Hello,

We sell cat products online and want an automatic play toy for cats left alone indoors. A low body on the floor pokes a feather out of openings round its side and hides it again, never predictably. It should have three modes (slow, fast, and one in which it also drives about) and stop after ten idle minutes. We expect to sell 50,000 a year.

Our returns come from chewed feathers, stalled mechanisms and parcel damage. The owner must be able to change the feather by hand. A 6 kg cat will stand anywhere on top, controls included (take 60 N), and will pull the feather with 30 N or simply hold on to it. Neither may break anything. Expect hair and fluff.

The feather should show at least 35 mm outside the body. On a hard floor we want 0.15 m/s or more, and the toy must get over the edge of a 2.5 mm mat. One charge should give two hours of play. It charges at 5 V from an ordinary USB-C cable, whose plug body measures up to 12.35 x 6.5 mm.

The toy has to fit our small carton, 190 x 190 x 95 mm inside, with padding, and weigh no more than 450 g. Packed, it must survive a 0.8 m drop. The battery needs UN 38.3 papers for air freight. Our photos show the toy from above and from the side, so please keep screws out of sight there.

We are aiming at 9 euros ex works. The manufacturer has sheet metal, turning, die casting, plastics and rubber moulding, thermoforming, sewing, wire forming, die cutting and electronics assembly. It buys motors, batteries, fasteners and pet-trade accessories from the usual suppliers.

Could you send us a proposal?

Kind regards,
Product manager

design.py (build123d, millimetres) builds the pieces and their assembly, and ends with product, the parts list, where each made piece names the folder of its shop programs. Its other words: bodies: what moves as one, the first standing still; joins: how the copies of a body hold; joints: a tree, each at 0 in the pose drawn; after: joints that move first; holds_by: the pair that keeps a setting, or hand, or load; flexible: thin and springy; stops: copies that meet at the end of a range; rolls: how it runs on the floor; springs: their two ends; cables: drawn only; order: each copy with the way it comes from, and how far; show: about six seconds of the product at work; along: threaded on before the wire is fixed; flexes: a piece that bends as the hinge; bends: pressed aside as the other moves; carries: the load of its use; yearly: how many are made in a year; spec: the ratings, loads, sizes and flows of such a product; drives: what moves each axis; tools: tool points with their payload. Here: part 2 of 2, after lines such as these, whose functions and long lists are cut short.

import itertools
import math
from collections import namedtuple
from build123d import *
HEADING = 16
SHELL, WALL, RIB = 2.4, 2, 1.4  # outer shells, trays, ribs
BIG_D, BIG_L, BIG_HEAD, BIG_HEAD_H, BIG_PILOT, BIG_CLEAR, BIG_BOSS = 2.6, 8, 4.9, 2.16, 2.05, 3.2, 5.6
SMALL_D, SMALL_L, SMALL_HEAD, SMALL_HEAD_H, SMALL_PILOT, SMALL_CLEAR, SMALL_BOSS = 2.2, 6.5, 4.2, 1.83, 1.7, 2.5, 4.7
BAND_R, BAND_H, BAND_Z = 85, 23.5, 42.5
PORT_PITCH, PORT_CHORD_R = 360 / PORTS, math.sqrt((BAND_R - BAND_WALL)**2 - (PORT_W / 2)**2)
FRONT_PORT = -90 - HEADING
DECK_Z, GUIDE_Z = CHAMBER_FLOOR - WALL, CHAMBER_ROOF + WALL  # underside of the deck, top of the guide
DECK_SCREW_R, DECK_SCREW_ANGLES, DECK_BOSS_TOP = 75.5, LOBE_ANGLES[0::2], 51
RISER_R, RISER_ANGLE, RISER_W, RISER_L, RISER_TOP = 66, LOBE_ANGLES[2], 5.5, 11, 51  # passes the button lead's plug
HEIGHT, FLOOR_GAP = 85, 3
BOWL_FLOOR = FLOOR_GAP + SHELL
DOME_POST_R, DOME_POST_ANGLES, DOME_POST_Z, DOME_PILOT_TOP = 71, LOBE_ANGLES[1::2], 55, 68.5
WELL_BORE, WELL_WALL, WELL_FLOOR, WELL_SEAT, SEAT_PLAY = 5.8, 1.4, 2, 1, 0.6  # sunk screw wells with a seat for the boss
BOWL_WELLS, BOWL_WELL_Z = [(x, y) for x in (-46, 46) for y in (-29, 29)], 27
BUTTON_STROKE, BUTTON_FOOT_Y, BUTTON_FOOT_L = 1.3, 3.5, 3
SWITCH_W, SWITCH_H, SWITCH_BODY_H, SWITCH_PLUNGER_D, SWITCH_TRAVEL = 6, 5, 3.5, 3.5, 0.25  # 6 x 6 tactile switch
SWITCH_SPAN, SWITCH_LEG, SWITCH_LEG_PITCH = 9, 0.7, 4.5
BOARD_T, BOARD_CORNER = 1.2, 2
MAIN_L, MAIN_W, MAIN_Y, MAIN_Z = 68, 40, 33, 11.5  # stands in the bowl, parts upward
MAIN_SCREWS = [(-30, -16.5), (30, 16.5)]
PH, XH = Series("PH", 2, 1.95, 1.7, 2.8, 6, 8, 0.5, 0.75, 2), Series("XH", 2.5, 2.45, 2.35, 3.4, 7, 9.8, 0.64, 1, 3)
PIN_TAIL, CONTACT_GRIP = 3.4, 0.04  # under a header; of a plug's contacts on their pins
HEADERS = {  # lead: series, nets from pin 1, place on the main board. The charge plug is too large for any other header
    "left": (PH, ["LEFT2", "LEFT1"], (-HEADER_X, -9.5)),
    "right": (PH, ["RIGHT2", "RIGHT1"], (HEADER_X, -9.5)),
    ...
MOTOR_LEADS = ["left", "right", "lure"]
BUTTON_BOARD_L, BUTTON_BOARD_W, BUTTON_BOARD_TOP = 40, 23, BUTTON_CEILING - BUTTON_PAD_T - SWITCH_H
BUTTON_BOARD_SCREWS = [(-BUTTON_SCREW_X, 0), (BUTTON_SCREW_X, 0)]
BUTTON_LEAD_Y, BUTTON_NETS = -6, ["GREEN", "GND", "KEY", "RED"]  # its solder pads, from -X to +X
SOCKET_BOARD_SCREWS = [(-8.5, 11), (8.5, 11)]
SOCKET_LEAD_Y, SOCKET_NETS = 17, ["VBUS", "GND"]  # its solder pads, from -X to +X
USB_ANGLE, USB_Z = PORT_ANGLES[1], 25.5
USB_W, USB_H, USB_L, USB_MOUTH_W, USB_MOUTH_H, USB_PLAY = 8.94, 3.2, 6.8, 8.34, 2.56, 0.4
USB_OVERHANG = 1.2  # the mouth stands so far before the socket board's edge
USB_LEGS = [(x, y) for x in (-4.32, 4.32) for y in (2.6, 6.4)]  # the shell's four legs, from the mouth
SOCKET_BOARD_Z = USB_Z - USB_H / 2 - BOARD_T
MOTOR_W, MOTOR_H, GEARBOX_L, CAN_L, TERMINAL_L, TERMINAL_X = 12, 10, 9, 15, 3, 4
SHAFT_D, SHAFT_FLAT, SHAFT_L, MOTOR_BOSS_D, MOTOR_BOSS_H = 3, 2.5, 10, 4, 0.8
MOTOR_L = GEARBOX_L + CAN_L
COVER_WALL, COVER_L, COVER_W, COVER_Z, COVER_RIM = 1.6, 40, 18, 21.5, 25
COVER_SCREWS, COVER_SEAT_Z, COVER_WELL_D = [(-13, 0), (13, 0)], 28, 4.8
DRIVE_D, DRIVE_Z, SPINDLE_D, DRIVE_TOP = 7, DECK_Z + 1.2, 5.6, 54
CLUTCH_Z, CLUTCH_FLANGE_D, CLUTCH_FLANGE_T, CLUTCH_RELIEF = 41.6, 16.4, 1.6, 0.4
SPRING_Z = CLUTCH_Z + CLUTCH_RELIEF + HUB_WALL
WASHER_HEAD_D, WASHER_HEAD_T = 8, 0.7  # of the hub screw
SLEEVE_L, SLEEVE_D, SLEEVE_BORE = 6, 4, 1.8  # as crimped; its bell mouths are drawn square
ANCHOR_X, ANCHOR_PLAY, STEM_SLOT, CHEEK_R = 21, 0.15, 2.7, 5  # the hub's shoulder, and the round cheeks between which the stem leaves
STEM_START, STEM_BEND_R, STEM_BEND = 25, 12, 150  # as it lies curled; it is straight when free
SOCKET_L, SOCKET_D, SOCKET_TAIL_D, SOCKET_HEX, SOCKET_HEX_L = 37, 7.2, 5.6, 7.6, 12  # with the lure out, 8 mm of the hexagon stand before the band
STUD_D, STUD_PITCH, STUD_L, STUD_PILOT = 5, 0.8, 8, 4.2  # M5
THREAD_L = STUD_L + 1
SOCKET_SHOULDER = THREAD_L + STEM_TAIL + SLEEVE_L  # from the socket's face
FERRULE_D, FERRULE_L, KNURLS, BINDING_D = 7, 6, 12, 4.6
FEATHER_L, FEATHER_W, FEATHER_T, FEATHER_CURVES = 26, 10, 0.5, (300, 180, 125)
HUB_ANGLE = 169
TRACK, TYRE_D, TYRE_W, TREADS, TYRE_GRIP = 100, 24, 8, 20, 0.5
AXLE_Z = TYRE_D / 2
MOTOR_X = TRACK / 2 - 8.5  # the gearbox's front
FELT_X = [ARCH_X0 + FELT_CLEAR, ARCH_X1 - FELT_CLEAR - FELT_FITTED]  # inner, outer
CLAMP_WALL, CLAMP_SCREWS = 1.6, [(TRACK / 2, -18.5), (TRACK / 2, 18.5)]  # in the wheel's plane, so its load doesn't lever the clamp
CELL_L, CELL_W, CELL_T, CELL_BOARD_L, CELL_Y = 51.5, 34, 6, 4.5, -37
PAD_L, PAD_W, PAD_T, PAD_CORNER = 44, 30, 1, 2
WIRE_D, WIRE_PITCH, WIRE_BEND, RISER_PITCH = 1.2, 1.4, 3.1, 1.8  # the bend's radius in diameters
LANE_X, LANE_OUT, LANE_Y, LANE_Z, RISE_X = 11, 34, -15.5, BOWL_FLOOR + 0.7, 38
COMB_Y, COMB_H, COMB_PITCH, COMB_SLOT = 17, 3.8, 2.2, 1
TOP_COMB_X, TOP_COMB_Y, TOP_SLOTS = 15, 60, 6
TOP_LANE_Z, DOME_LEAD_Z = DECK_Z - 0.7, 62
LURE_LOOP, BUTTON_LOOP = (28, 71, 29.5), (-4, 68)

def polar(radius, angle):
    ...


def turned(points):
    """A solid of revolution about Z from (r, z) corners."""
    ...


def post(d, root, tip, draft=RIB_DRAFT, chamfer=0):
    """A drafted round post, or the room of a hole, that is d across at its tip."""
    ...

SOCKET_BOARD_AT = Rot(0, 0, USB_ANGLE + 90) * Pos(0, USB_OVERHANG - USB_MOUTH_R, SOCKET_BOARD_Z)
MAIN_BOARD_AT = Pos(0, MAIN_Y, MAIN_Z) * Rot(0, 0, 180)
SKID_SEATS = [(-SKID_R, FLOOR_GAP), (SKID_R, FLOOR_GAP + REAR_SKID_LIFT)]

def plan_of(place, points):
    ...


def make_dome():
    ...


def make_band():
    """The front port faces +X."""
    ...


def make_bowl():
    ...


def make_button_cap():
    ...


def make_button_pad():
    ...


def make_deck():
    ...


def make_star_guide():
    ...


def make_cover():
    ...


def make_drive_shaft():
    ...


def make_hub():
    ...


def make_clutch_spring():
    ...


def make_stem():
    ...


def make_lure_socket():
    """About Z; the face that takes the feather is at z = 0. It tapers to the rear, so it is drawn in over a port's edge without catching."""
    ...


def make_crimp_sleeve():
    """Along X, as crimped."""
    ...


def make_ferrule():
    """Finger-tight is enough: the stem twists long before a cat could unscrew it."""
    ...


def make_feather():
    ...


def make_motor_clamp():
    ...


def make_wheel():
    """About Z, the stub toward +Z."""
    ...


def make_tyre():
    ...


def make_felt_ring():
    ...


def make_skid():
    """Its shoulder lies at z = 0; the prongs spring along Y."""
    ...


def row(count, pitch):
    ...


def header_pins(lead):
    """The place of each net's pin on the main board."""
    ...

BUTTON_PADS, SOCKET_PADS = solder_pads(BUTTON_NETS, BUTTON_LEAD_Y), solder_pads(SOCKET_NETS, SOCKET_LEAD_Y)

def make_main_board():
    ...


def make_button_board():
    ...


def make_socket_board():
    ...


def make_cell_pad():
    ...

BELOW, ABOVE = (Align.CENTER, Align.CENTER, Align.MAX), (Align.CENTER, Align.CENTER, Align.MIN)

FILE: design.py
def make_gearmotor():
    """N20: its front lies on z = 0 and the motor at -Z. A pocket holds it, so its two M1.6 holes are left out"""
    with BuildPart() as motor:
        Box(MOTOR_W, MOTOR_H, 1.5, align=BELOW)  # front plate
        with Locations((0, 0, 1 - GEARBOX_L)):
            Box(MOTOR_W, MOTOR_H, 1, align=BELOW)
        with Locations((MOTOR_W / 2 - 1.1, 1.1 - MOTOR_H / 2, -0.5), (1.1 - MOTOR_W / 2, MOTOR_H / 2 - 1.1, -0.5)):
            Cylinder(1, GEARBOX_L - 1, align=BELOW)  # posts between the plates
        with Locations((-1.8, -1.8, 0.8 - GEARBOX_L)):
            Cylinder(2.9, 3.2, align=ABOVE)  # a middle gear
        Cylinder(MOTOR_BOSS_D / 2, MOTOR_BOSS_H, align=ABOVE)
        Cylinder(SHAFT_D / 2 + 0.03, 4, mode=Mode.SUBTRACT)
        with BuildSketch(Plane.XY.offset(-GEARBOX_L)):
            Circle(MOTOR_W / 2)
            Rectangle(MOTOR_W + 1, MOTOR_H, mode=Mode.INTERSECT)
        extrude(amount=-CAN_L)
        with Locations((0, 0, -MOTOR_L)):
            Cylinder(2.5, 1, align=BELOW)  # rear bearing
        with Locations((-TERMINAL_X, 0, -MOTOR_L), (TERMINAL_X, 0, -MOTOR_L)):
            Box(0.4, 1.8, TERMINAL_L, align=BELOW)
    return motor.part


def make_gearmotor_shaft():
    with BuildPart() as shaft:
        with Locations((0, 0, -4.5)):
            Cylinder(SHAFT_D / 2, SHAFT_L + 4.5, align=ABOVE)
        with Locations((0, SHAFT_FLAT - SHAFT_D / 2, MOTOR_BOSS_H + 0.2)):
            Box(SHAFT_D, SHAFT_D, SHAFT_L, align=(Align.CENTER, Align.MIN, Align.MIN), mode=Mode.SUBTRACT)
        with BuildSketch(Plane.XY.offset(-4.5)):
            Circle(3.3)
            with PolarLocations(3.5, 22):
                Rectangle(0.9, 0.5)  # teeth of the last gear
        extrude(amount=2.8)
    return shaft.part


def make_cell():
    with BuildPart() as cell:
        with Locations((CELL_BOARD_L / 2, 0, 0)):
            Box(CELL_L - CELL_BOARD_L, CELL_W, CELL_T, align=ABOVE)
        fillet(cell.edges().filter_by(Axis.X), 1.8)
        fillet(cell.faces().sort_by(Axis.X)[-1].edges(), 0.7)
    return cell.part


def make_cell_protection():
    with BuildPart() as board:
        with Locations(((CELL_BOARD_L - CELL_L) / 2, 0, CELL_T / 2)):
            Box(CELL_BOARD_L, CELL_W - 1.5, 3.6)
        fillet(board.faces().sort_by(Axis.X)[0].edges(), 0.5)
    return board.part


def make_switch_body():
    side = SWITCH_W / 2
    leg = [(side - 0.3, 1.3), (side - 0.3, 1), (side + 0.4, 1), (side + 0.4, 0), (SWITCH_SPAN / 2, 0), (SWITCH_SPAN / 2, 0.3), (side + 0.7, 0.3), (side + 0.7, 1.3)]
    with BuildPart() as body:
        Box(SWITCH_W, SWITCH_W, SWITCH_BODY_H, align=ABOVE)
        with Locations((0, 0, SWITCH_BODY_H)):
            Cylinder(SWITCH_PLUNGER_D / 2 + 0.1, 0.8 + SWITCH_TRAVEL, align=BELOW, mode=Mode.SUBTRACT)
        with BuildSketch(Plane.XZ.offset(-SWITCH_LEG_PITCH / 2), Plane.XZ.offset(SWITCH_LEG_PITCH / 2)):
            Polygon(*leg, align=None)
            mirror(about=Plane.YZ)
        extrude(amount=SWITCH_LEG / 2, both=True)
    return body.part


def make_switch_plunger():
    with BuildPart() as plunger:
        add(post(SWITCH_PLUNGER_D, SWITCH_BODY_H - 0.8, SWITCH_H, 0, 0.15))
    return plunger.part


def usb_lug():
    """The insulator's lug, which locks it in a window of the shell's top."""
    return Solid.make_box(2, 0.3, USB_H / 2, Plane((-1, USB_L - 0.6, USB_H / 2)))


def make_usb_socket():
    """USB Type-C receptacle on the board's top; its mouth lies at y = 0 and faces -Y."""
    mouth = Plane((0, 0, USB_H / 2), x_dir=(1, 0, 0), z_dir=(0, 1, 0))
    with BuildPart() as socket:
        with BuildSketch(mouth):
            RectangleRounded(USB_W, USB_H, 1.3)
        extrude(amount=USB_L)
        with Locations(*[(x, y, USB_H / 2) for x, y in USB_LEGS]):
            Box(0.28, 0.7, USB_H / 2 + 1, align=BELOW)
        with BuildSketch(mouth):
            RectangleRounded(USB_MOUTH_W, USB_MOUTH_H, 1)
        extrude(amount=USB_L - 0.3, mode=Mode.SUBTRACT)
        add(usb_lug(), mode=Mode.SUBTRACT)
    return socket.part


def make_usb_insert():
    """The receptacle's black insulator with its tongue, 6.69 x 0.7."""
    back = Plane((0, USB_L - 0.3, USB_H / 2), x_dir=(1, 0, 0), z_dir=(0, -1, 0))
    with BuildPart() as insert:
        with BuildSketch(back):
            RectangleRounded(USB_MOUTH_W, USB_MOUTH_H, 1)
        extrude(amount=0.3)
        with BuildSketch(back):
            Rectangle(6.69, 0.7)
        extrude(amount=USB_L - 1.3)
        add(usb_lug())
    return insert.part


def plug_room(series, ways):
    """The plug's part inside a JST header: a block with a key toward +Y."""
    length = (ways - 1) * series.pitch + 2 * series.end - 1
    with BuildPart() as room:
        with BuildSketch(Plane.XY.offset(1.2)):
            with Locations((0, (series.back - series.front) / 2)):
                Rectangle(length, series.back + series.front - 1)
            with Locations((0, series.back - 0.5)):
                Rectangle(length - 3.6, 1)
        extrude(amount=series.height - 1.2)
    return room.part


def make_header(series, ways):
    with BuildPart() as header:
        with Locations((0, (series.back - series.front) / 2, 0)):
            Box((ways - 1) * series.pitch + 2 * series.end, series.back + series.front, series.height, align=ABOVE)
        add(plug_room(series, ways), mode=Mode.SUBTRACT)
        with Locations(*[(x, 0, -PIN_TAIL) for x in row(ways, series.pitch)]):
            Box(series.pin, series.pin, PIN_TAIL + series.height - 0.8, align=ABOVE)
    return header.part


def make_plug(series, ways):
    with BuildPart() as plug:
        add(plug_room(series, ways))
        with Locations((0, (series.back - series.front) / 2, series.height)):
            Box((ways - 1) * series.pitch + 2 * series.end - 0.1, series.back + series.front, series.mated - series.height, align=ABOVE)
        with Locations(*[(x, 0, 0) for x in row(ways, series.pitch)]):
            Box(series.pin - CONTACT_GRIP, series.pin - CONTACT_GRIP, series.height - 0.5, align=ABOVE, mode=Mode.SUBTRACT)
    return plug.part


def make_screw(d, length, head, height):
    """Pan-head screw for plastics, with a cross recess."""
    with BuildPart() as screw:
        add(turned([(0, -length), (0.1 * d, -length), (d / 2, 0.8 * d - length), (d / 2, 0), (head / 2, 0), (head / 2, 0.58 * height), (head / 3, height), (0, height)]))
        with Locations((0, 0, height)):
            for angle in (0, 90):
                Box(head / 2, 0.5, height, rotation=(0, 0, angle), mode=Mode.SUBTRACT)
    return screw.part


def make_hub_screw():
    """The same screw with a washer head, which seats the clutch spring."""
    with BuildPart() as screw:
        add(make_screw(BIG_D, BIG_L, BIG_HEAD, BIG_HEAD_H))
        Cylinder(WASHER_HEAD_D / 2, WASHER_HEAD_T, align=ABOVE)
    return screw.part


# ---------------------------------------------------------------- Places

CHASSIS = Rot(0, 0, HEADING)
UPSIDE_DOWN = Rot(180, 0, 0)
SIDES = [CHASSIS, CHASSIS * Rot(0, 0, 180)]  # left, right
ON_AXLE = Rot(0, 90, 0) * Rot(0, 0, 90)
HUB_AT = Rot(0, 0, HUB_ANGLE)
STEM_END = Vector(STEM_START, STEM_BEND_R) + Vector(polar(STEM_BEND_R, STEM_BEND - 90))  # where it enters the socket, from the hub
LURE_AT = HUB_AT * Pos(0, 0, BAND_Z) * Pos(STEM_END) * Rot(0, 0, STEM_BEND) * Pos(SOCKET_L, 0, 0)
CELL_AT = CHASSIS * Pos(0, CELL_Y, BOWL_FLOOR + PAD_T)
SWITCH_AT = CHASSIS * Pos(0, 0, BUTTON_BOARD_TOP)
USB_AT = CHASSIS * SOCKET_BOARD_AT * Pos(0, -USB_OVERHANG, BOARD_T)


def header_at(lead):
    return CHASSIS * MAIN_BOARD_AT * Pos(*HEADERS[lead][2], BOARD_T) * Rot(0, 0, 90)


if __name__ == "__main__":
    motor, motor_shaft, clamp, wheel, tyre, skid = make_gearmotor(), make_gearmotor_shaft(), make_motor_clamp(), make_wheel(), make_tyre(), make_skid()
    big = make_screw(BIG_D, BIG_L, BIG_HEAD, BIG_HEAD_H)
    small = make_screw(SMALL_D, SMALL_L, SMALL_HEAD, SMALL_HEAD_H)
    header, plug, sleeve, felt = make_header(PH, 2), make_plug(PH, 2), make_crimp_sleeve(), make_felt_ring()
    assembly = Compound(children=[
        CHASSIS * make_bowl(),  # Bowl-1
        CHASSIS * Rot(0, 0, FRONT_PORT) * make_band(),  # Band-1
        CHASSIS * make_dome(),  # Dome-1
        CHASSIS * make_deck(),  # Deck-1
        CHASSIS * make_star_guide(),  # Star guide-1
        CHASSIS * make_cover(),  # Motor cover-1
        CHASSIS * make_button_cap(),  # Button cap-1
        SWITCH_AT * Pos(0, 0, SWITCH_H) * make_button_pad(),  # Button pad-1
        CHASSIS * Pos(0, 0, BUTTON_BOARD_TOP - BOARD_T) * make_button_board(),  # Button board-1
        SWITCH_AT * make_switch_body(),  # Tactile switch-1
        SWITCH_AT * make_switch_plunger(),  # Switch plunger-1
        CHASSIS * Pos(0, 0, DECK_Z) * motor,  # Lure gearmotor-1
        HUB_AT * Pos(0, 0, DECK_Z) * motor_shaft,  # Lure gearmotor shaft-1
        HUB_AT * make_drive_shaft(),  # Drive shaft-1
        HUB_AT * make_hub(),  # Hub-1
        HUB_AT * Pos(0, 0, SPRING_Z) * make_clutch_spring(),  # Clutch spring-1
        HUB_AT * Pos(0, 0, DRIVE_TOP) * make_hub_screw(),  # Hub screw-1
        HUB_AT * Pos(0, 0, BAND_Z) * make_stem(),  # Stem-1
        HUB_AT * Pos(ANCHOR_X - SLEEVE_L, 0, BAND_Z) * sleeve,  # Crimp sleeve-1
        LURE_AT * Pos(-SOCKET_SHOULDER, 0, 0) * sleeve,  # Crimp sleeve-2
        LURE_AT * ON_AXLE * make_lure_socket(),  # Lure socket-1
        LURE_AT * make_ferrule(),  # Ferrule-1
        LURE_AT * make_feather(),  # Feather-1
        *[side * Pos(MOTOR_X, 0, AXLE_Z) * ON_AXLE * motor for side in SIDES],  # Wheel gearmotor
        *[side * Pos(MOTOR_X, 0, AXLE_Z) * ON_AXLE * motor_shaft for side in SIDES],  # Wheel gearmotor shaft
        *[side * Pos(TRACK / 2, 0, AXLE_Z) * ON_AXLE * wheel for side in SIDES],  # Wheel
        *[side * Pos(TRACK / 2, 0, AXLE_Z) * ON_AXLE * tyre for side in SIDES],  # Tyre
        *[side * Pos(x, 0, AXLE_Z) * ON_AXLE * felt for side in SIDES for x in FELT_X],  # Felt ring
        *[side * clamp for side in SIDES],  # Motor clamp
        *[side * Pos(*p, AXLE_Z + CLAMP_WALL) * small for side in SIDES for p in CLAMP_SCREWS],  # Clamp screw
        *[CHASSIS * Pos(0, y, seat) * skid for y, seat in SKID_SEATS],  # Skid
        CELL_AT * Pos(CELL_BOARD_L / 2, 0, -PAD_T) * make_cell_pad(),  # Cell pad-1
        CELL_AT * make_cell(),  # Cell-1
        CELL_AT * make_cell_protection(),  # Cell protection-1
        CHASSIS * SOCKET_BOARD_AT * make_socket_board(),  # Socket board-1
        USB_AT * make_usb_socket(),  # USB socket-1
        USB_AT * make_usb_insert(),  # USB socket insert-1
        CHASSIS * MAIN_BOARD_AT * make_main_board(),  # Main board-1
        *[header_at(lead) * header for lead in MOTOR_LEADS],  # Two way header
        *[header_at(lead) * plug for lead in MOTOR_LEADS],  # Two way plug
        header_at("charge") * make_header(XH, 2),  # Charge header-1
        header_at("charge") * make_plug(XH, 2),  # Charge plug-1
        header_at("cell") * make_header(PH, 3),  # Cell header-1
        header_at("cell") * make_plug(PH, 3),  # Cell plug-1
        header_at("button") * make_header(PH, 4),  # Button header-1
        header_at("button") * make_plug(PH, 4),  # Button plug-1
        *[CHASSIS * Pos(*p, BUTTON_BOARD_TOP - BOARD_T) * UPSIDE_DOWN * small for p in BUTTON_BOARD_SCREWS],  # Board screw
        *[CHASSIS * MAIN_BOARD_AT * Pos(*p, BOARD_T) * small for p in MAIN_SCREWS],  # Board screw
        *[CHASSIS * SOCKET_BOARD_AT * Pos(*p, BOARD_T) * small for p in SOCKET_BOARD_SCREWS],  # Board screw
        *[CHASSIS * Pos(*p, COVER_SEAT_Z - COVER_WALL) * UPSIDE_DOWN * small for p in COVER_SCREWS],  # Cover screw
        *[CHASSIS * Pos(*polar(DOME_POST_R, a), DOME_POST_Z - WELL_FLOOR) * UPSIDE_DOWN * big for a in DOME_POST_ANGLES],  # Dome screw
        *[CHASSIS * Pos(*polar(DECK_SCREW_R, a), BAND_Z - WALL) * UPSIDE_DOWN * big for a in DECK_SCREW_ANGLES],  # Deck screw
        *[CHASSIS * Pos(*p, BOWL_WELL_Z - WELL_FLOOR) * UPSIDE_DOWN * big for p in BOWL_WELLS],  # Bowl screw
    ])


# ---------------------------------------------------------------- Product


def at(x, y, z):
    """A point of the chassis frame in the product's frame."""
    return list((CHASSIS * Pos(x, y, z)).position)


def copies(name, *numbers):
    return [f"{name}-{k}" for k in numbers]


def moulded(folder, material, finish):
    return {"folder": folder, "material": material, "finish": finish}


UP, DOWN, LEFT, RIGHT, FORWARD = [0, 0, 1], [0, 0, -1], at(1, 0, 0), at(-1, 0, 0), at(0, -1, 0)
HUB_WAY, LURE_WAY = [*polar(-1, HUB_ANGLE), 0], [*polar(1, HUB_ANGLE + STEM_BEND), 0]
FEATHER_ROOT, FEATHER_TIP = [list((LURE_AT * Pos(x, 0, 0)).position) for x in (FERRULE_L, FERRULE_L + FEATHER_L - 1)]
# The socket swings about this point as the stem unrolls, and ends where the straight stem puts it
STEM_STRAIGHT = Vector(STEM_START + STEM_BEND_R * math.radians(STEM_BEND), 0)
STEM_PIVOT = (STEM_END + STEM_STRAIGHT) / 2 + (STEM_STRAIGHT - STEM_END).rotate(Axis.Z, -90) / (2 * math.tan(math.radians(STEM_BEND / 2)))
CURLED = -15  # how much further a nose of the guide curls the stem
LURE_MOTOR, WHEEL_MOTOR = "micro metal gear motor N20, 3 V, 100 rpm", "micro metal gear motor N20, 3 V, 200 rpm"
CELL = "lithium polymer pouch cell 603450, 3.7 V, 1200 mAh, with protection board, NTC thermistor and leads"
SWITCH, USB = "tactile switch 6 x 6 x 5, surface mount, 5 N", "USB Type-C receptacle, 6 pins, top mount, 5 V 3 A"
FEATHER = "dyed feather lure in a knurled nylon ferrule with M5 stud"
BIG_SCREW, SMALL_SCREW = {"bought": f"TAPPING {BIG_D}x{BIG_L}"}, {"bought": f"TAPPING {SMALL_D}x{SMALL_L}"}
HEADER_COPIES = [*copies("Two way header", 1, 2, 3), "Charge header-1", "Cell header-1", "Button header-1"]
PLUG_COPIES = [name.replace("header", "plug") for name in HEADER_COPIES]
TOP_PLUGS = ["Two way plug-3", "Button plug-1"]


def connector(series, kind, ways, grams):
    return {"bought": f"JST {series.name} {kind}, {ways} ways, {series.pitch} mm pitch, {series.amps} A", "material": "PA66, tinned brass", "finish": "#f2eedf plastic", "grams": grams}


def wheel_drive(n, outward):
    return {"group": f"drive {n}", "steps": [
        {"put": [f"Wheel gearmotor-{n}", f"Wheel gearmotor shaft-{n}"]},
        {"group": f"wheel {n}", "steps": [
            {"put": [f"Wheel-{n}"]},
            {"put": [f"Tyre-{n}"], "from": outward, "travel": 15},
            {"put": [f"Felt ring-{2 * n - 1}"], "from": [-c for c in outward], "travel": 15},
            {"put": [f"Felt ring-{2 * n}"], "from": outward, "travel": 15}]},
        {"put": [f"@wheel {n}"], "from": outward, "travel": 15}]}


def lead(corners, finish):
    """A wire through corners of the chassis frame, bent round each."""
    points = [Vector(at(*c)) for c in corners]
    ways = [(b - a).normalized() for a, b in zip(points, points[1:])]
    through = [(points[0], ways[0])]
    for corner, before, after in zip(points[1:], ways, ways[1:]):
        leg = WIRE_BEND * WIRE_D * math.tan(math.radians(before.get_angle(after)) / 2)
        through += [(corner - before * leg, before), (corner + after * leg, after)]
    through.append((points[-1], ways[-1]))
    return {"d": WIRE_D, "finish": f"{finish} plastic", "through": [["body", list(point), list(way)] for point, way in through]}


def plug_of(name, net):
    """Where the wire of that net enters its plug, and the height at which it bends over toward it."""
    (x, y), = plan_of(MAIN_BOARD_AT, [header_pins(name)[net]])
    z = MAIN_Z + BOARD_T + HEADERS[name][0].mated
    return x, y, z, z + (WIRE_BEND + 0.3) * WIRE_D


def under_board(name, net, lane, z):
    """Through the comb at x = lane and height z, out under the board's side, up, and down into the plug."""
    x, y, plug, over = plug_of(name, net)
    rise = math.copysign(RISE_X, x)
    return [(lane, y, z), (rise, y, z), (rise, y, over), (x, y, over), (x, y, plug)]


def wheel_wire(name, side, net, k, finish):
    """From the motor's front (k = 0) or rear (1) terminal; in the comb it lies on top of a supply wire."""
    lug, lane, z = side * (MOTOR_X - MOTOR_L - TERMINAL_L + 0.5), side * (LANE_X + k * COMB_PITCH), LANE_Z + WIRE_D
    start = [(lug, TERMINAL_X, AXLE_Z)] if k else [(lug, -TERMINAL_X, AXLE_Z), (lane, -TERMINAL_X, AXLE_Z), (lane, TERMINAL_X, AXLE_Z)]
    return lead([*start, (lane, COMB_Y - 5, z), *under_board(name, net, lane, z)], finish)


def cell_wire(net, k, finish):
    o, z, lane = k * WIRE_PITCH, BOWL_FLOOR + PAD_T + CELL_T / 2, -LANE_X - k * COMB_PITCH
    return lead([(-CELL_L / 2, CELL_Y - o, z), (-LANE_OUT - o, CELL_Y - o, z), (-LANE_OUT - o, LANE_Y + o, LANE_Z), (lane, LANE_Y + o, LANE_Z),
                 *under_board("cell", net, lane, LANE_Z)], finish)


def charge_wire(net, finish):
    k = SOCKET_NETS.index(net)
    o, lane = k * WIRE_PITCH, LANE_X + k * COMB_PITCH
    (x, y), = plan_of(SOCKET_BOARD_AT, [SOCKET_PADS[net]])
    return lead([(x, y, SOCKET_BOARD_Z), (x, y, LANE_Z + 1), (LANE_OUT + o, CELL_Y + o, LANE_Z), (LANE_OUT + o, LANE_Y + o, LANE_Z), (lane, LANE_Y + o, LANE_Z),
                 *under_board("charge", net, lane, LANE_Z)], finish)


TOP_LANES = [TOP_COMB_X + x for x in row(TOP_SLOTS, COMB_PITCH)]


def lure_wire(net, k, finish):
    """From the motor's terminal up to the deck, through its comb, and in a loop to the plug."""
    lug, low, lane = TERMINAL_X * (2 * k - 1), DECK_Z - MOTOR_L - TERMINAL_L + WIRE_D / 2, TOP_LANES[k]
    rise, out, rear, z = COVER_W / 2 + WIRE_PITCH, LURE_LOOP[0] - k * WIRE_PITCH, LURE_LOOP[1] - k * WIRE_PITCH, LURE_LOOP[2]
    x, y, plug, _ = plug_of("lure", net)
    return lead([(lug, 0.9, low), (lug, rise, low), (lug, rise, TOP_LANE_Z), (lane, TOP_COMB_Y - 8, TOP_LANE_Z), (lane, TOP_COMB_Y + 3.5, TOP_LANE_Z),
                 (lane, rear, z), (out, rear, z), (out, y, z), (x, y, z), (x, y, plug)], finish)


def button_wire(net, finish):
    """From its pad down through the riser, through the deck's comb, and in a loop to the plug."""
    pad, k = BUTTON_PADS[net], HEADERS["button"][1].index(net)
    riser, = plan_of(Rot(0, 0, RISER_ANGLE), [(RISER_R, row(len(BUTTON_NETS), RISER_PITCH)[k])])
    lane, out, rear = TOP_LANES[2 + k], BUTTON_LOOP[0] - k * WIRE_PITCH, BUTTON_LOOP[1] + k * WIRE_PITCH
    x, y, plug, over = plug_of("button", net)
    return lead([(*pad, BUTTON_BOARD_TOP - BOARD_T), (*pad, DOME_LEAD_Z), (*riser, DOME_LEAD_Z), (*riser, TOP_LANE_Z), (lane, riser[1], TOP_LANE_Z),
                 (lane, rear, TOP_LANE_Z), (out, rear, TOP_LANE_Z), (out, y, over), (x, y, over), (x, y, plug)], finish)


def dart(port):
    """The feather darts out and is drawn in again: hub, stem and feather together, as the walls of that port lead them."""
    out = [(0, 0, 0), (1, 11, 0), (28, 31, 25), (47, 50, 50), (54, 61, 36), (62, 81, 0), (82, 119, 0)]
    poses, times = [*out[1:], out[-1], *out[-2::-1]], [0.03, 0.09, 0.07, 0.04, 0.04, 0.08]
    return [{"move": {"lure": port * PORT_PITCH + hub, "stem": stem, "feather": feather}, "seconds": seconds, "steady": True}
            for (hub, stem, feather), seconds in zip(poses, [*times, 0.7, *times[::-1]])]


def trail(start, port, seconds):
    """The hub turns backward, a little past that port, with the curled stem trailing; then it reverses."""
    past = 10
    moves = [({"lure": start * PORT_PITCH - past, "stem": CURLED}, 0.1), ({"lure": port * PORT_PITCH - past}, seconds), ({"lure": port * PORT_PITCH, "stem": 0}, 0.1)]
    return [{"move": move, "seconds": time, "steady": True} for move, time in moves]


def travelling(steps, speed):
    """The same steps in mobile mode, while the wheels drive the toy forward."""
    times = itertools.accumulate(step["seconds"] for step in steps)
    return [{**step, "move": {**step["move"], "roll": speed * time}} for step, time in zip(steps, times)]


product = {
    "name": "Hide-and-seek feather toy for cats",
    "yearly": 50000,
    "pieces": {
        "Dome": moulded("dome", "ABS", "#f3f4f5 gloss plastic"),
        "Band": moulded("band", "ABS", "#f7f5f0 plastic"),
        "Bowl": moulded("bowl", "ABS", "#f3f4f5 plastic"),
        "Button cap": moulded("button_cap", "PC", "#e6e6d6 plastic"),
        "Deck": moulded("deck", "ABS", "#f0eee8 plastic"),
        "Star guide": moulded("star_guide", "ABS", "#f0eee8 plastic"),
        "Motor cover": moulded("cover", "ABS", "#f0eee8 plastic"),
        "Drive shaft": moulded("drive_shaft", "acetal (POM)", "white plastic"),
        "Hub": moulded("hub", "PA6", "black plastic"),
        "Clutch spring": {"folder": "clutch_spring", "material": "spring steel", "finish": "steel"},
        "Lure socket": {**moulded("lure_socket", "PA6", "black plastic"),
                        "threads": [{"male": False, "d": STUD_D, "pitch": STUD_PITCH, "from": [0, 0, 0], "to": [0, 0, -THREAD_L]}]},
        "Motor clamp": moulded("motor_clamp", "ABS", "#f0eee8 plastic"),
        "Wheel": moulded("wheel", "acetal (POM)", "white plastic"),
        "Tyre": moulded("tyre", "silicone", "#303030 rubber"),
        "Felt ring": {"bought": "soft felt washer 11 x 6.6, 5 thick", "material": "felt", "finish": "#8a8780 foam", "grams": 0.06},
        "Skid": moulded("skid", "acetal (POM)", "#2a2a2a plastic"),
        "Cell pad": {"folder": "cell_pad", "material": "foam", "finish": "black foam"},
        "Button pad": {"folder": "button_pad", "material": "silicone", "finish": "white rubber"},
        "Main board": {"folder": "main_board", "material": "FR4", "finish": "green plastic"},
        "Button board": {"folder": "button_board", "material": "FR4", "finish": "green plastic"},
        "Socket board": {"folder": "socket_board", "material": "FR4", "finish": "green plastic"},
        "Stem": {"bought": "polyurethane round cord 3 mm, 85 Shore A, 71 long", "material": "TPU", "finish": "#303030 rubber", "grams": 0.6},
        "Crimp sleeve": {"bought": "aluminium crimp end stop for 3 mm cord, 6 long", "material": "aluminium", "finish": "aluminium", "grams": 0.16},
        "Ferrule": {"bought": FEATHER, "material": "PA6", "finish": "#5a2028 plastic", "grams": 0.4,
                    "threads": [{"male": True, "d": STUD_D, "pitch": STUD_PITCH, "from": [0, 0, 0], "to": [-STUD_L, 0, 0]}]},
        "Feather": {"bought": FEATHER, "material": "feather", "finish": "#1f6a3a plastic", "grams": 0.2, "flexible": True},
        "Lure gearmotor": {"bought": LURE_MOTOR, "material": "steel", "finish": "zinc steel", "grams": 8.5},
        "Lure gearmotor shaft": {"bought": LURE_MOTOR, "material": "steel", "finish": "steel", "grams": 1.5},
        "Wheel gearmotor": {"bought": WHEEL_MOTOR, "material": "steel", "finish": "zinc steel", "grams": 8.5},
        "Wheel gearmotor shaft": {"bought": WHEEL_MOTOR, "material": "steel", "finish": "steel", "grams": 1.5},
        "Cell": {"bought": CELL, "material": "foil pouch, lithium polymer", "finish": "silver foil", "grams": 20.4},
        "Cell protection": {"bought": CELL, "material": "circuit board under polyimide tape", "finish": "yellow tape", "grams": 0.85},
        "Tactile switch": {"bought": SWITCH, "material": "pa6", "finish": "black plastic", "grams": 0.25},
        "Switch plunger": {"bought": SWITCH, "material": "pom", "finish": "grey plastic", "grams": 0.03},
        "USB socket": {"bought": USB, "material": "stainless steel", "finish": "blackened steel", "grams": 0.45},
        "USB socket insert": {"bought": USB, "material": "LCP", "finish": "black plastic", "grams": 0.05},
        "Two way header": connector(PH, "header", 2, 0.12), "Two way plug": connector(PH, "plug", 2, 0.15),
        "Charge header": connector(XH, "header", 2, 0.22), "Charge plug": connector(XH, "plug", 2, 0.25),
        "Cell header": connector(PH, "header", 3, 0.17), "Cell plug": connector(PH, "plug", 3, 0.22),
        "Button header": connector(PH, "header", 4, 0.22), "Button plug": connector(PH, "plug", 4, 0.29),
        "Hub screw": {"bought": "washer-head screw for plastics 2.6 x 8, head 8", "material": "steel", "finish": "zinc steel", "grams": 0.7,
                      "threads": [{"male": True, "d": BIG_D, "pitch": -0.9, "from": [0, 0, 0], "to": [0, 0, -BIG_L]}]},
        "Clamp screw": SMALL_SCREW, "Board screw": SMALL_SCREW, "Cover screw": SMALL_SCREW,
        "Dome screw": BIG_SCREW, "Deck screw": BIG_SCREW, "Bowl screw": BIG_SCREW,
    },
    "bodies": {
        "body": ["Bowl-1"],
        "drive shaft": ["Lure gearmotor shaft-1", "Drive shaft-1", "Hub screw-1", "Clutch spring-1"],
        "hub": ["Hub-1", "Crimp sleeve-1"],
        "stem": ["Stem-1", "Lure socket-1", "Crimp sleeve-2", "Ferrule-1"],
        "feather": ["Feather-1"],
        "left wheel": ["Wheel gearmotor shaft-1", "Wheel-1", "Tyre-1", *copies("Felt ring", 1, 2)],
        "right wheel": ["Wheel gearmotor shaft-2", "Wheel-2", "Tyre-2", *copies("Felt ring", 3, 4)],
        "button": ["Button cap-1", "Button pad-1"],
        "plunger": ["Switch plunger-1"],
    },
    "joins": [
        ["Stem-1", "Hub-1", "press"], ["Stem-1", "Lure socket-1", "press"], ["Button pad-1", "Button cap-1", "press"],
        *[[f"Crimp sleeve-{n}", "Stem-1", "crimp"] for n in (1, 2)],
        *[[f"Tyre-{n}", f"Wheel-{n}", "press"] for n in (1, 2)],  # stretched over the ridge, with its lugs in the gaps
        *[[f"Felt ring-{k}", f"Wheel-{(k + 1) // 2}", "press"] for k in (1, 2, 3, 4)],
        *[[f"Skid-{n}", "Bowl-1", "snap"] for n in (1, 2)],
        ["Cell pad-1", "Bowl-1", "glue"], ["Cell-1", "Cell pad-1", "glue"],  # the pad is double-sided foam tape
        ["Cell protection-1", "Cell-1", "solder"],  # it comes welded to the cell's tabs and taped
        ["Tactile switch-1", "Button board-1", "solder"], ["USB socket-1", "Socket board-1", "solder"],
        *[[header, "Main board-1", "solder"] for header in HEADER_COPIES],
        *[[plug, header, "press"] for plug, header in zip(PLUG_COPIES, HEADER_COPIES)],  # held by contact springs and a friction lock, and pulled by hand
    ],
    "joints": [
        {"name": "lure", "type": "hinge", "on": "body", "moves": "drive shaft", "at": [0, 0, BAND_Z], "axis": UP},
        {"name": "clutch", "type": "hinge", "on": "drive shaft", "moves": "hub", "at": [0, 0, CLUTCH_Z], "axis": UP,
         "holds_by": ["Hub-1", "Drive shaft-1"], "after": {"stem": CURLED}},
        # Stem and feather are passive: the guide's walls bend them as the hub turns, and their own spring straightens them in a port, where the tip reaches 125 from the centre.
        # They bend along their whole length
        {"name": "stem", "type": "hinge", "on": "hub", "moves": "stem", "at": list((HUB_AT * Pos(STEM_PIVOT.X, STEM_PIVOT.Y, BAND_Z)).position), "axis": DOWN,
         "range": [CURLED, STEM_BEND], "flexes": "Stem-1", "after": {"lure": (FRONT_PORT + HEADING - HUB_ANGLE) % 360}},
        {"name": "feather", "type": "hinge", "on": "stem", "moves": "feather", "at": FEATHER_ROOT, "axis": DOWN,
         "range": [-50, 55], "flexes": "Feather-1", "after": {"lure": -20, "stem": CURLED}},
        {"name": "left wheel", "type": "hinge", "on": "body", "moves": "left wheel", "at": at(TRACK / 2, 0, AXLE_Z), "axis": LEFT},
        {"name": "right wheel", "type": "hinge", "on": "body", "moves": "right wheel", "at": at(-TRACK / 2, 0, AXLE_Z), "axis": LEFT},
        # The cap's pad only rests on the switch's plunger, and can also lift by its float
        {"name": "button", "type": "slide", "on": "body", "moves": "button", "at": [0, 0, HEIGHT], "axis": DOWN, "range": [0, BUTTON_STROKE], "after": {"switch": SWITCH_TRAVEL}},
        {"name": "switch", "type": "slide", "on": "body", "moves": "plunger", "at": [0, 0, BUTTON_BOARD_TOP + SWITCH_H], "axis": DOWN, "range": [0, SWITCH_TRAVEL]},
    ],
    "stops": [{"joint": "button", "at": BUTTON_STROKE, "between": ["Button cap-1", "Button board-1"]}],
    "bends": [["Button pad-1", "Switch plunger-1"]],
    "springs": [{"copy": "Clutch spring-1", "from": ["hub", [0, 0, SPRING_Z]], "to": ["drive shaft", [0, 0, DRIVE_TOP]]}],
    "drives": [
        {"joint": "lure", "by": ["Lure gearmotor-1", "Lure gearmotor shaft-1"], "rated": 0.03, "peak": 0.12, "speed": 480},
        {"joint": "left wheel", "by": ["Wheel gearmotor-1", "Wheel gearmotor shaft-1"], "rated": 0.015, "peak": 0.06, "speed": 960},
        {"joint": "right wheel", "by": ["Wheel gearmotor-2", "Wheel gearmotor shaft-2"], "rated": 0.015, "peak": 0.06, "speed": 960},
    ],
    "tools": [{"on": "Feather-1", "at": FEATHER_TIP, "payload_kg": 0.002}],
    "rolls": {"along": FORWARD, "wheels": [["left wheel", "Tyre-1"], ["right wheel", "Tyre-2"]]},
    "carries": [{"on": ["Dome-1"], "newtons": 60}],  # a 6 kg cat

    # Rails. VBAT: the cell, 3.0 to 4.2 V, 0.5 A in play and 1.8 A with all motors stalled, through its protection board, the three-wire cell lead (plus, thermistor, minus) and a 2 A PTC fuse.
    #        VBUS: the USB-C socket, 5 V, 0.55 A, through the charge lead to the TC4056A charger, which also reads the thermistor.
    # Left and right wheel motors: bridges A and B of DRV8847 U2, by the two wheel leads. Lure motor: bridge A of DRV8847 U3, by the lure lead.
    # Each bridge holds its motor's starting current to 0.6 A, and each shunt goes, filtered, to an analogue input of its own on the ATtiny.
    # A wheel takes 0.1 A rolling, 0.25 A slipping against a wall and 0.55 A jammed; the lure 0.1 A, and 0.4 A while its clutch slips.
    # Over 0.2 A for a second the ATtiny reverses that motor, over 0.35 A after 0.3 s; the third time running it stops the toy until the button is pressed.
    # The plugs and the cell's 24 AWG wires bear 2 A; the other wires are 26 AWG.
    # Button and its red and green LEDs: ATtiny pins, by the four-wire button lead. The vibration switch sits on the main board.
    # No brakes or encoders: the lure's moves are timed and random, and the guide's walls find the next port wherever the hub reverses.
    # Stop: the button (through a diode) and VBUS (through a transistor) pull both drivers' sleep pins low; so does the ATtiny at a low cell, any blocked motor or after 10 idle minutes.
    "cables": [
        wheel_wire("left", 1, "LEFT1", 1, "red"), wheel_wire("left", 1, "LEFT2", 0, "black"),
        wheel_wire("right", -1, "RIGHT1", 1, "red"), wheel_wire("right", -1, "RIGHT2", 0, "black"),
        lure_wire("LURE1", 0, "red"), lure_wire("LURE2", 1, "black"),
        cell_wire("CELL", -1, "red"), cell_wire("NTC", 0, "yellow"), cell_wire("GND", 1, "black"),
        charge_wire("VBUS", "red"), charge_wire("GND", "black"),
        button_wire("GREEN", "green"), button_wire("GND", "black"), button_wire("KEY", "white"), button_wire("RED", "red"),
    ],
    "order": [
        {"group": "top", "steps": [
            {"put": ["Dome-1"]},
            {"put": ["Button cap-1"], "from": DOWN, "travel": 40},
            {"put": ["Button pad-1"], "from": DOWN, "travel": 40},
            {"group": "button board", "steps": [{"put": ["Button board-1"]}, {"put": ["Tactile switch-1", "Switch plunger-1"], "from": UP, "travel": 10}]},
            {"put": ["@button board"], "from": DOWN, "travel": 40},
            {"put": copies("Board screw", 1, 2), "from": DOWN, "travel": 35},
            {"put": ["Star guide-1"], "from": DOWN, "travel": 20},
            {"put": copies("Dome screw", 1, 2, 3), "from": DOWN, "travel": 25},
            {"group": "deck", "steps": [
                {"put": ["Deck-1"]},
                {"put": ["Lure gearmotor-1", "Lure gearmotor shaft-1"], "from": DOWN, "travel": 30},
                {"put": ["Motor cover-1"], "from": DOWN, "travel": 25},
                {"put": copies("Cover screw", 1, 2), "from": DOWN, "travel": 25},
                {"put": ["Drive shaft-1"], "from": UP, "travel": 15},
                {"group": "lure", "steps": [
                    {"put": ["Stem-1"]},
                    {"put": ["Lure socket-1"], "along": "Stem-1"},  # it is pushed back along the cord while the sleeve is crimped, then drawn over it
                    {"put": ["Crimp sleeve-2"], "from": LURE_WAY, "travel": 20},
                    {"put": ["Crimp sleeve-1"], "from": HUB_WAY, "travel": 10},
                    {"put": ["Ferrule-1", "Feather-1"], "from": LURE_WAY, "travel": 10}]},
                {"put": ["Hub-1"], "from": UP, "travel": 20},
                {"put": ["Clutch spring-1"], "from": UP, "travel": 15},
                {"put": ["Hub screw-1"], "from": UP, "travel": 10},
                {"put": ["@lure"], "from": UP, "travel": 20}]},
            {"put": ["@deck"], "from": DOWN, "travel": 20},
            {"put": copies("Deck screw", 1, 2, 3), "from": DOWN, "travel": 45},
            {"put": ["Band-1"], "from": DOWN, "travel": 50}]},
        {"put": ["Bowl-1"]},
        {"put": copies("Skid", 1, 2), "from": DOWN, "travel": 12},
        wheel_drive(1, LEFT), {"put": ["@drive 1"], "from": UP, "travel": 40},
        wheel_drive(2, RIGHT), {"put": ["@drive 2"], "from": UP, "travel": 40},
        {"put": copies("Motor clamp", 1, 2), "from": UP, "travel": 30},
        {"put": copies("Clamp screw", 1, 2, 3, 4), "from": UP, "travel": 30},
        {"put": ["Cell pad-1"], "from": UP, "travel": 35},
        {"put": ["Cell-1", "Cell protection-1"], "from": UP, "travel": 35},
        {"group": "socket board", "steps": [{"put": ["Socket board-1"]}, {"put": ["USB socket-1", "USB socket insert-1"], "from": UP, "travel": 10}]},
        {"put": ["@socket board"], "path": [at(*polar(-3, USB_ANGLE), 0), [0, 0, 20]]},
        {"put": copies("Board screw", 5, 6), "from": UP, "travel": 20},
        {"group": "main board", "steps": [{"put": ["Main board-1"]}, {"put": HEADER_COPIES, "from": UP, "travel": 10}]},
        {"put": ["@main board"], "from": UP, "travel": 30},
        {"put": copies("Board screw", 3, 4), "from": UP, "travel": 30},
        {"put": [plug for plug in PLUG_COPIES if plug not in TOP_PLUGS], "from": UP, "travel": 25},
        {"put": TOP_PLUGS, "from": UP, "travel": 25},  # the top lies on its dome behind the bowl; it is then taken by the band and turned over
        {"put": ["@top"], "from": UP, "travel": 40},
        {"put": copies("Bowl screw", 1, 2, 3, 4), "from": DOWN, "travel": 35},
    ],
    "show": [
        {"move": {"button": BUTTON_STROKE, "switch": SWITCH_TRAVEL}, "seconds": 0.2},
        {"move": {"button": 0, "switch": 0}, "seconds": 0.2},
        {"light": True, "seconds": 0.2},
        *dart(0), *trail(0, -1, 0.3), *dart(-1),
        *travelling([*trail(-1, -5, 0.8), *dart(-5)], 70),
    ],
    "spec": {"size": [2 * BAND_R, 2 * BAND_R, HEIGHT], "grams": 393, "volts": 3.7, "watts": 1.8, "run_hours": 2,
             "loads": [{"on": "Lure socket-1", "newtons": 30, "way": LURE_WAY}, {"on": "Button cap-1", "newtons": 60, "way": DOWN}]},
}
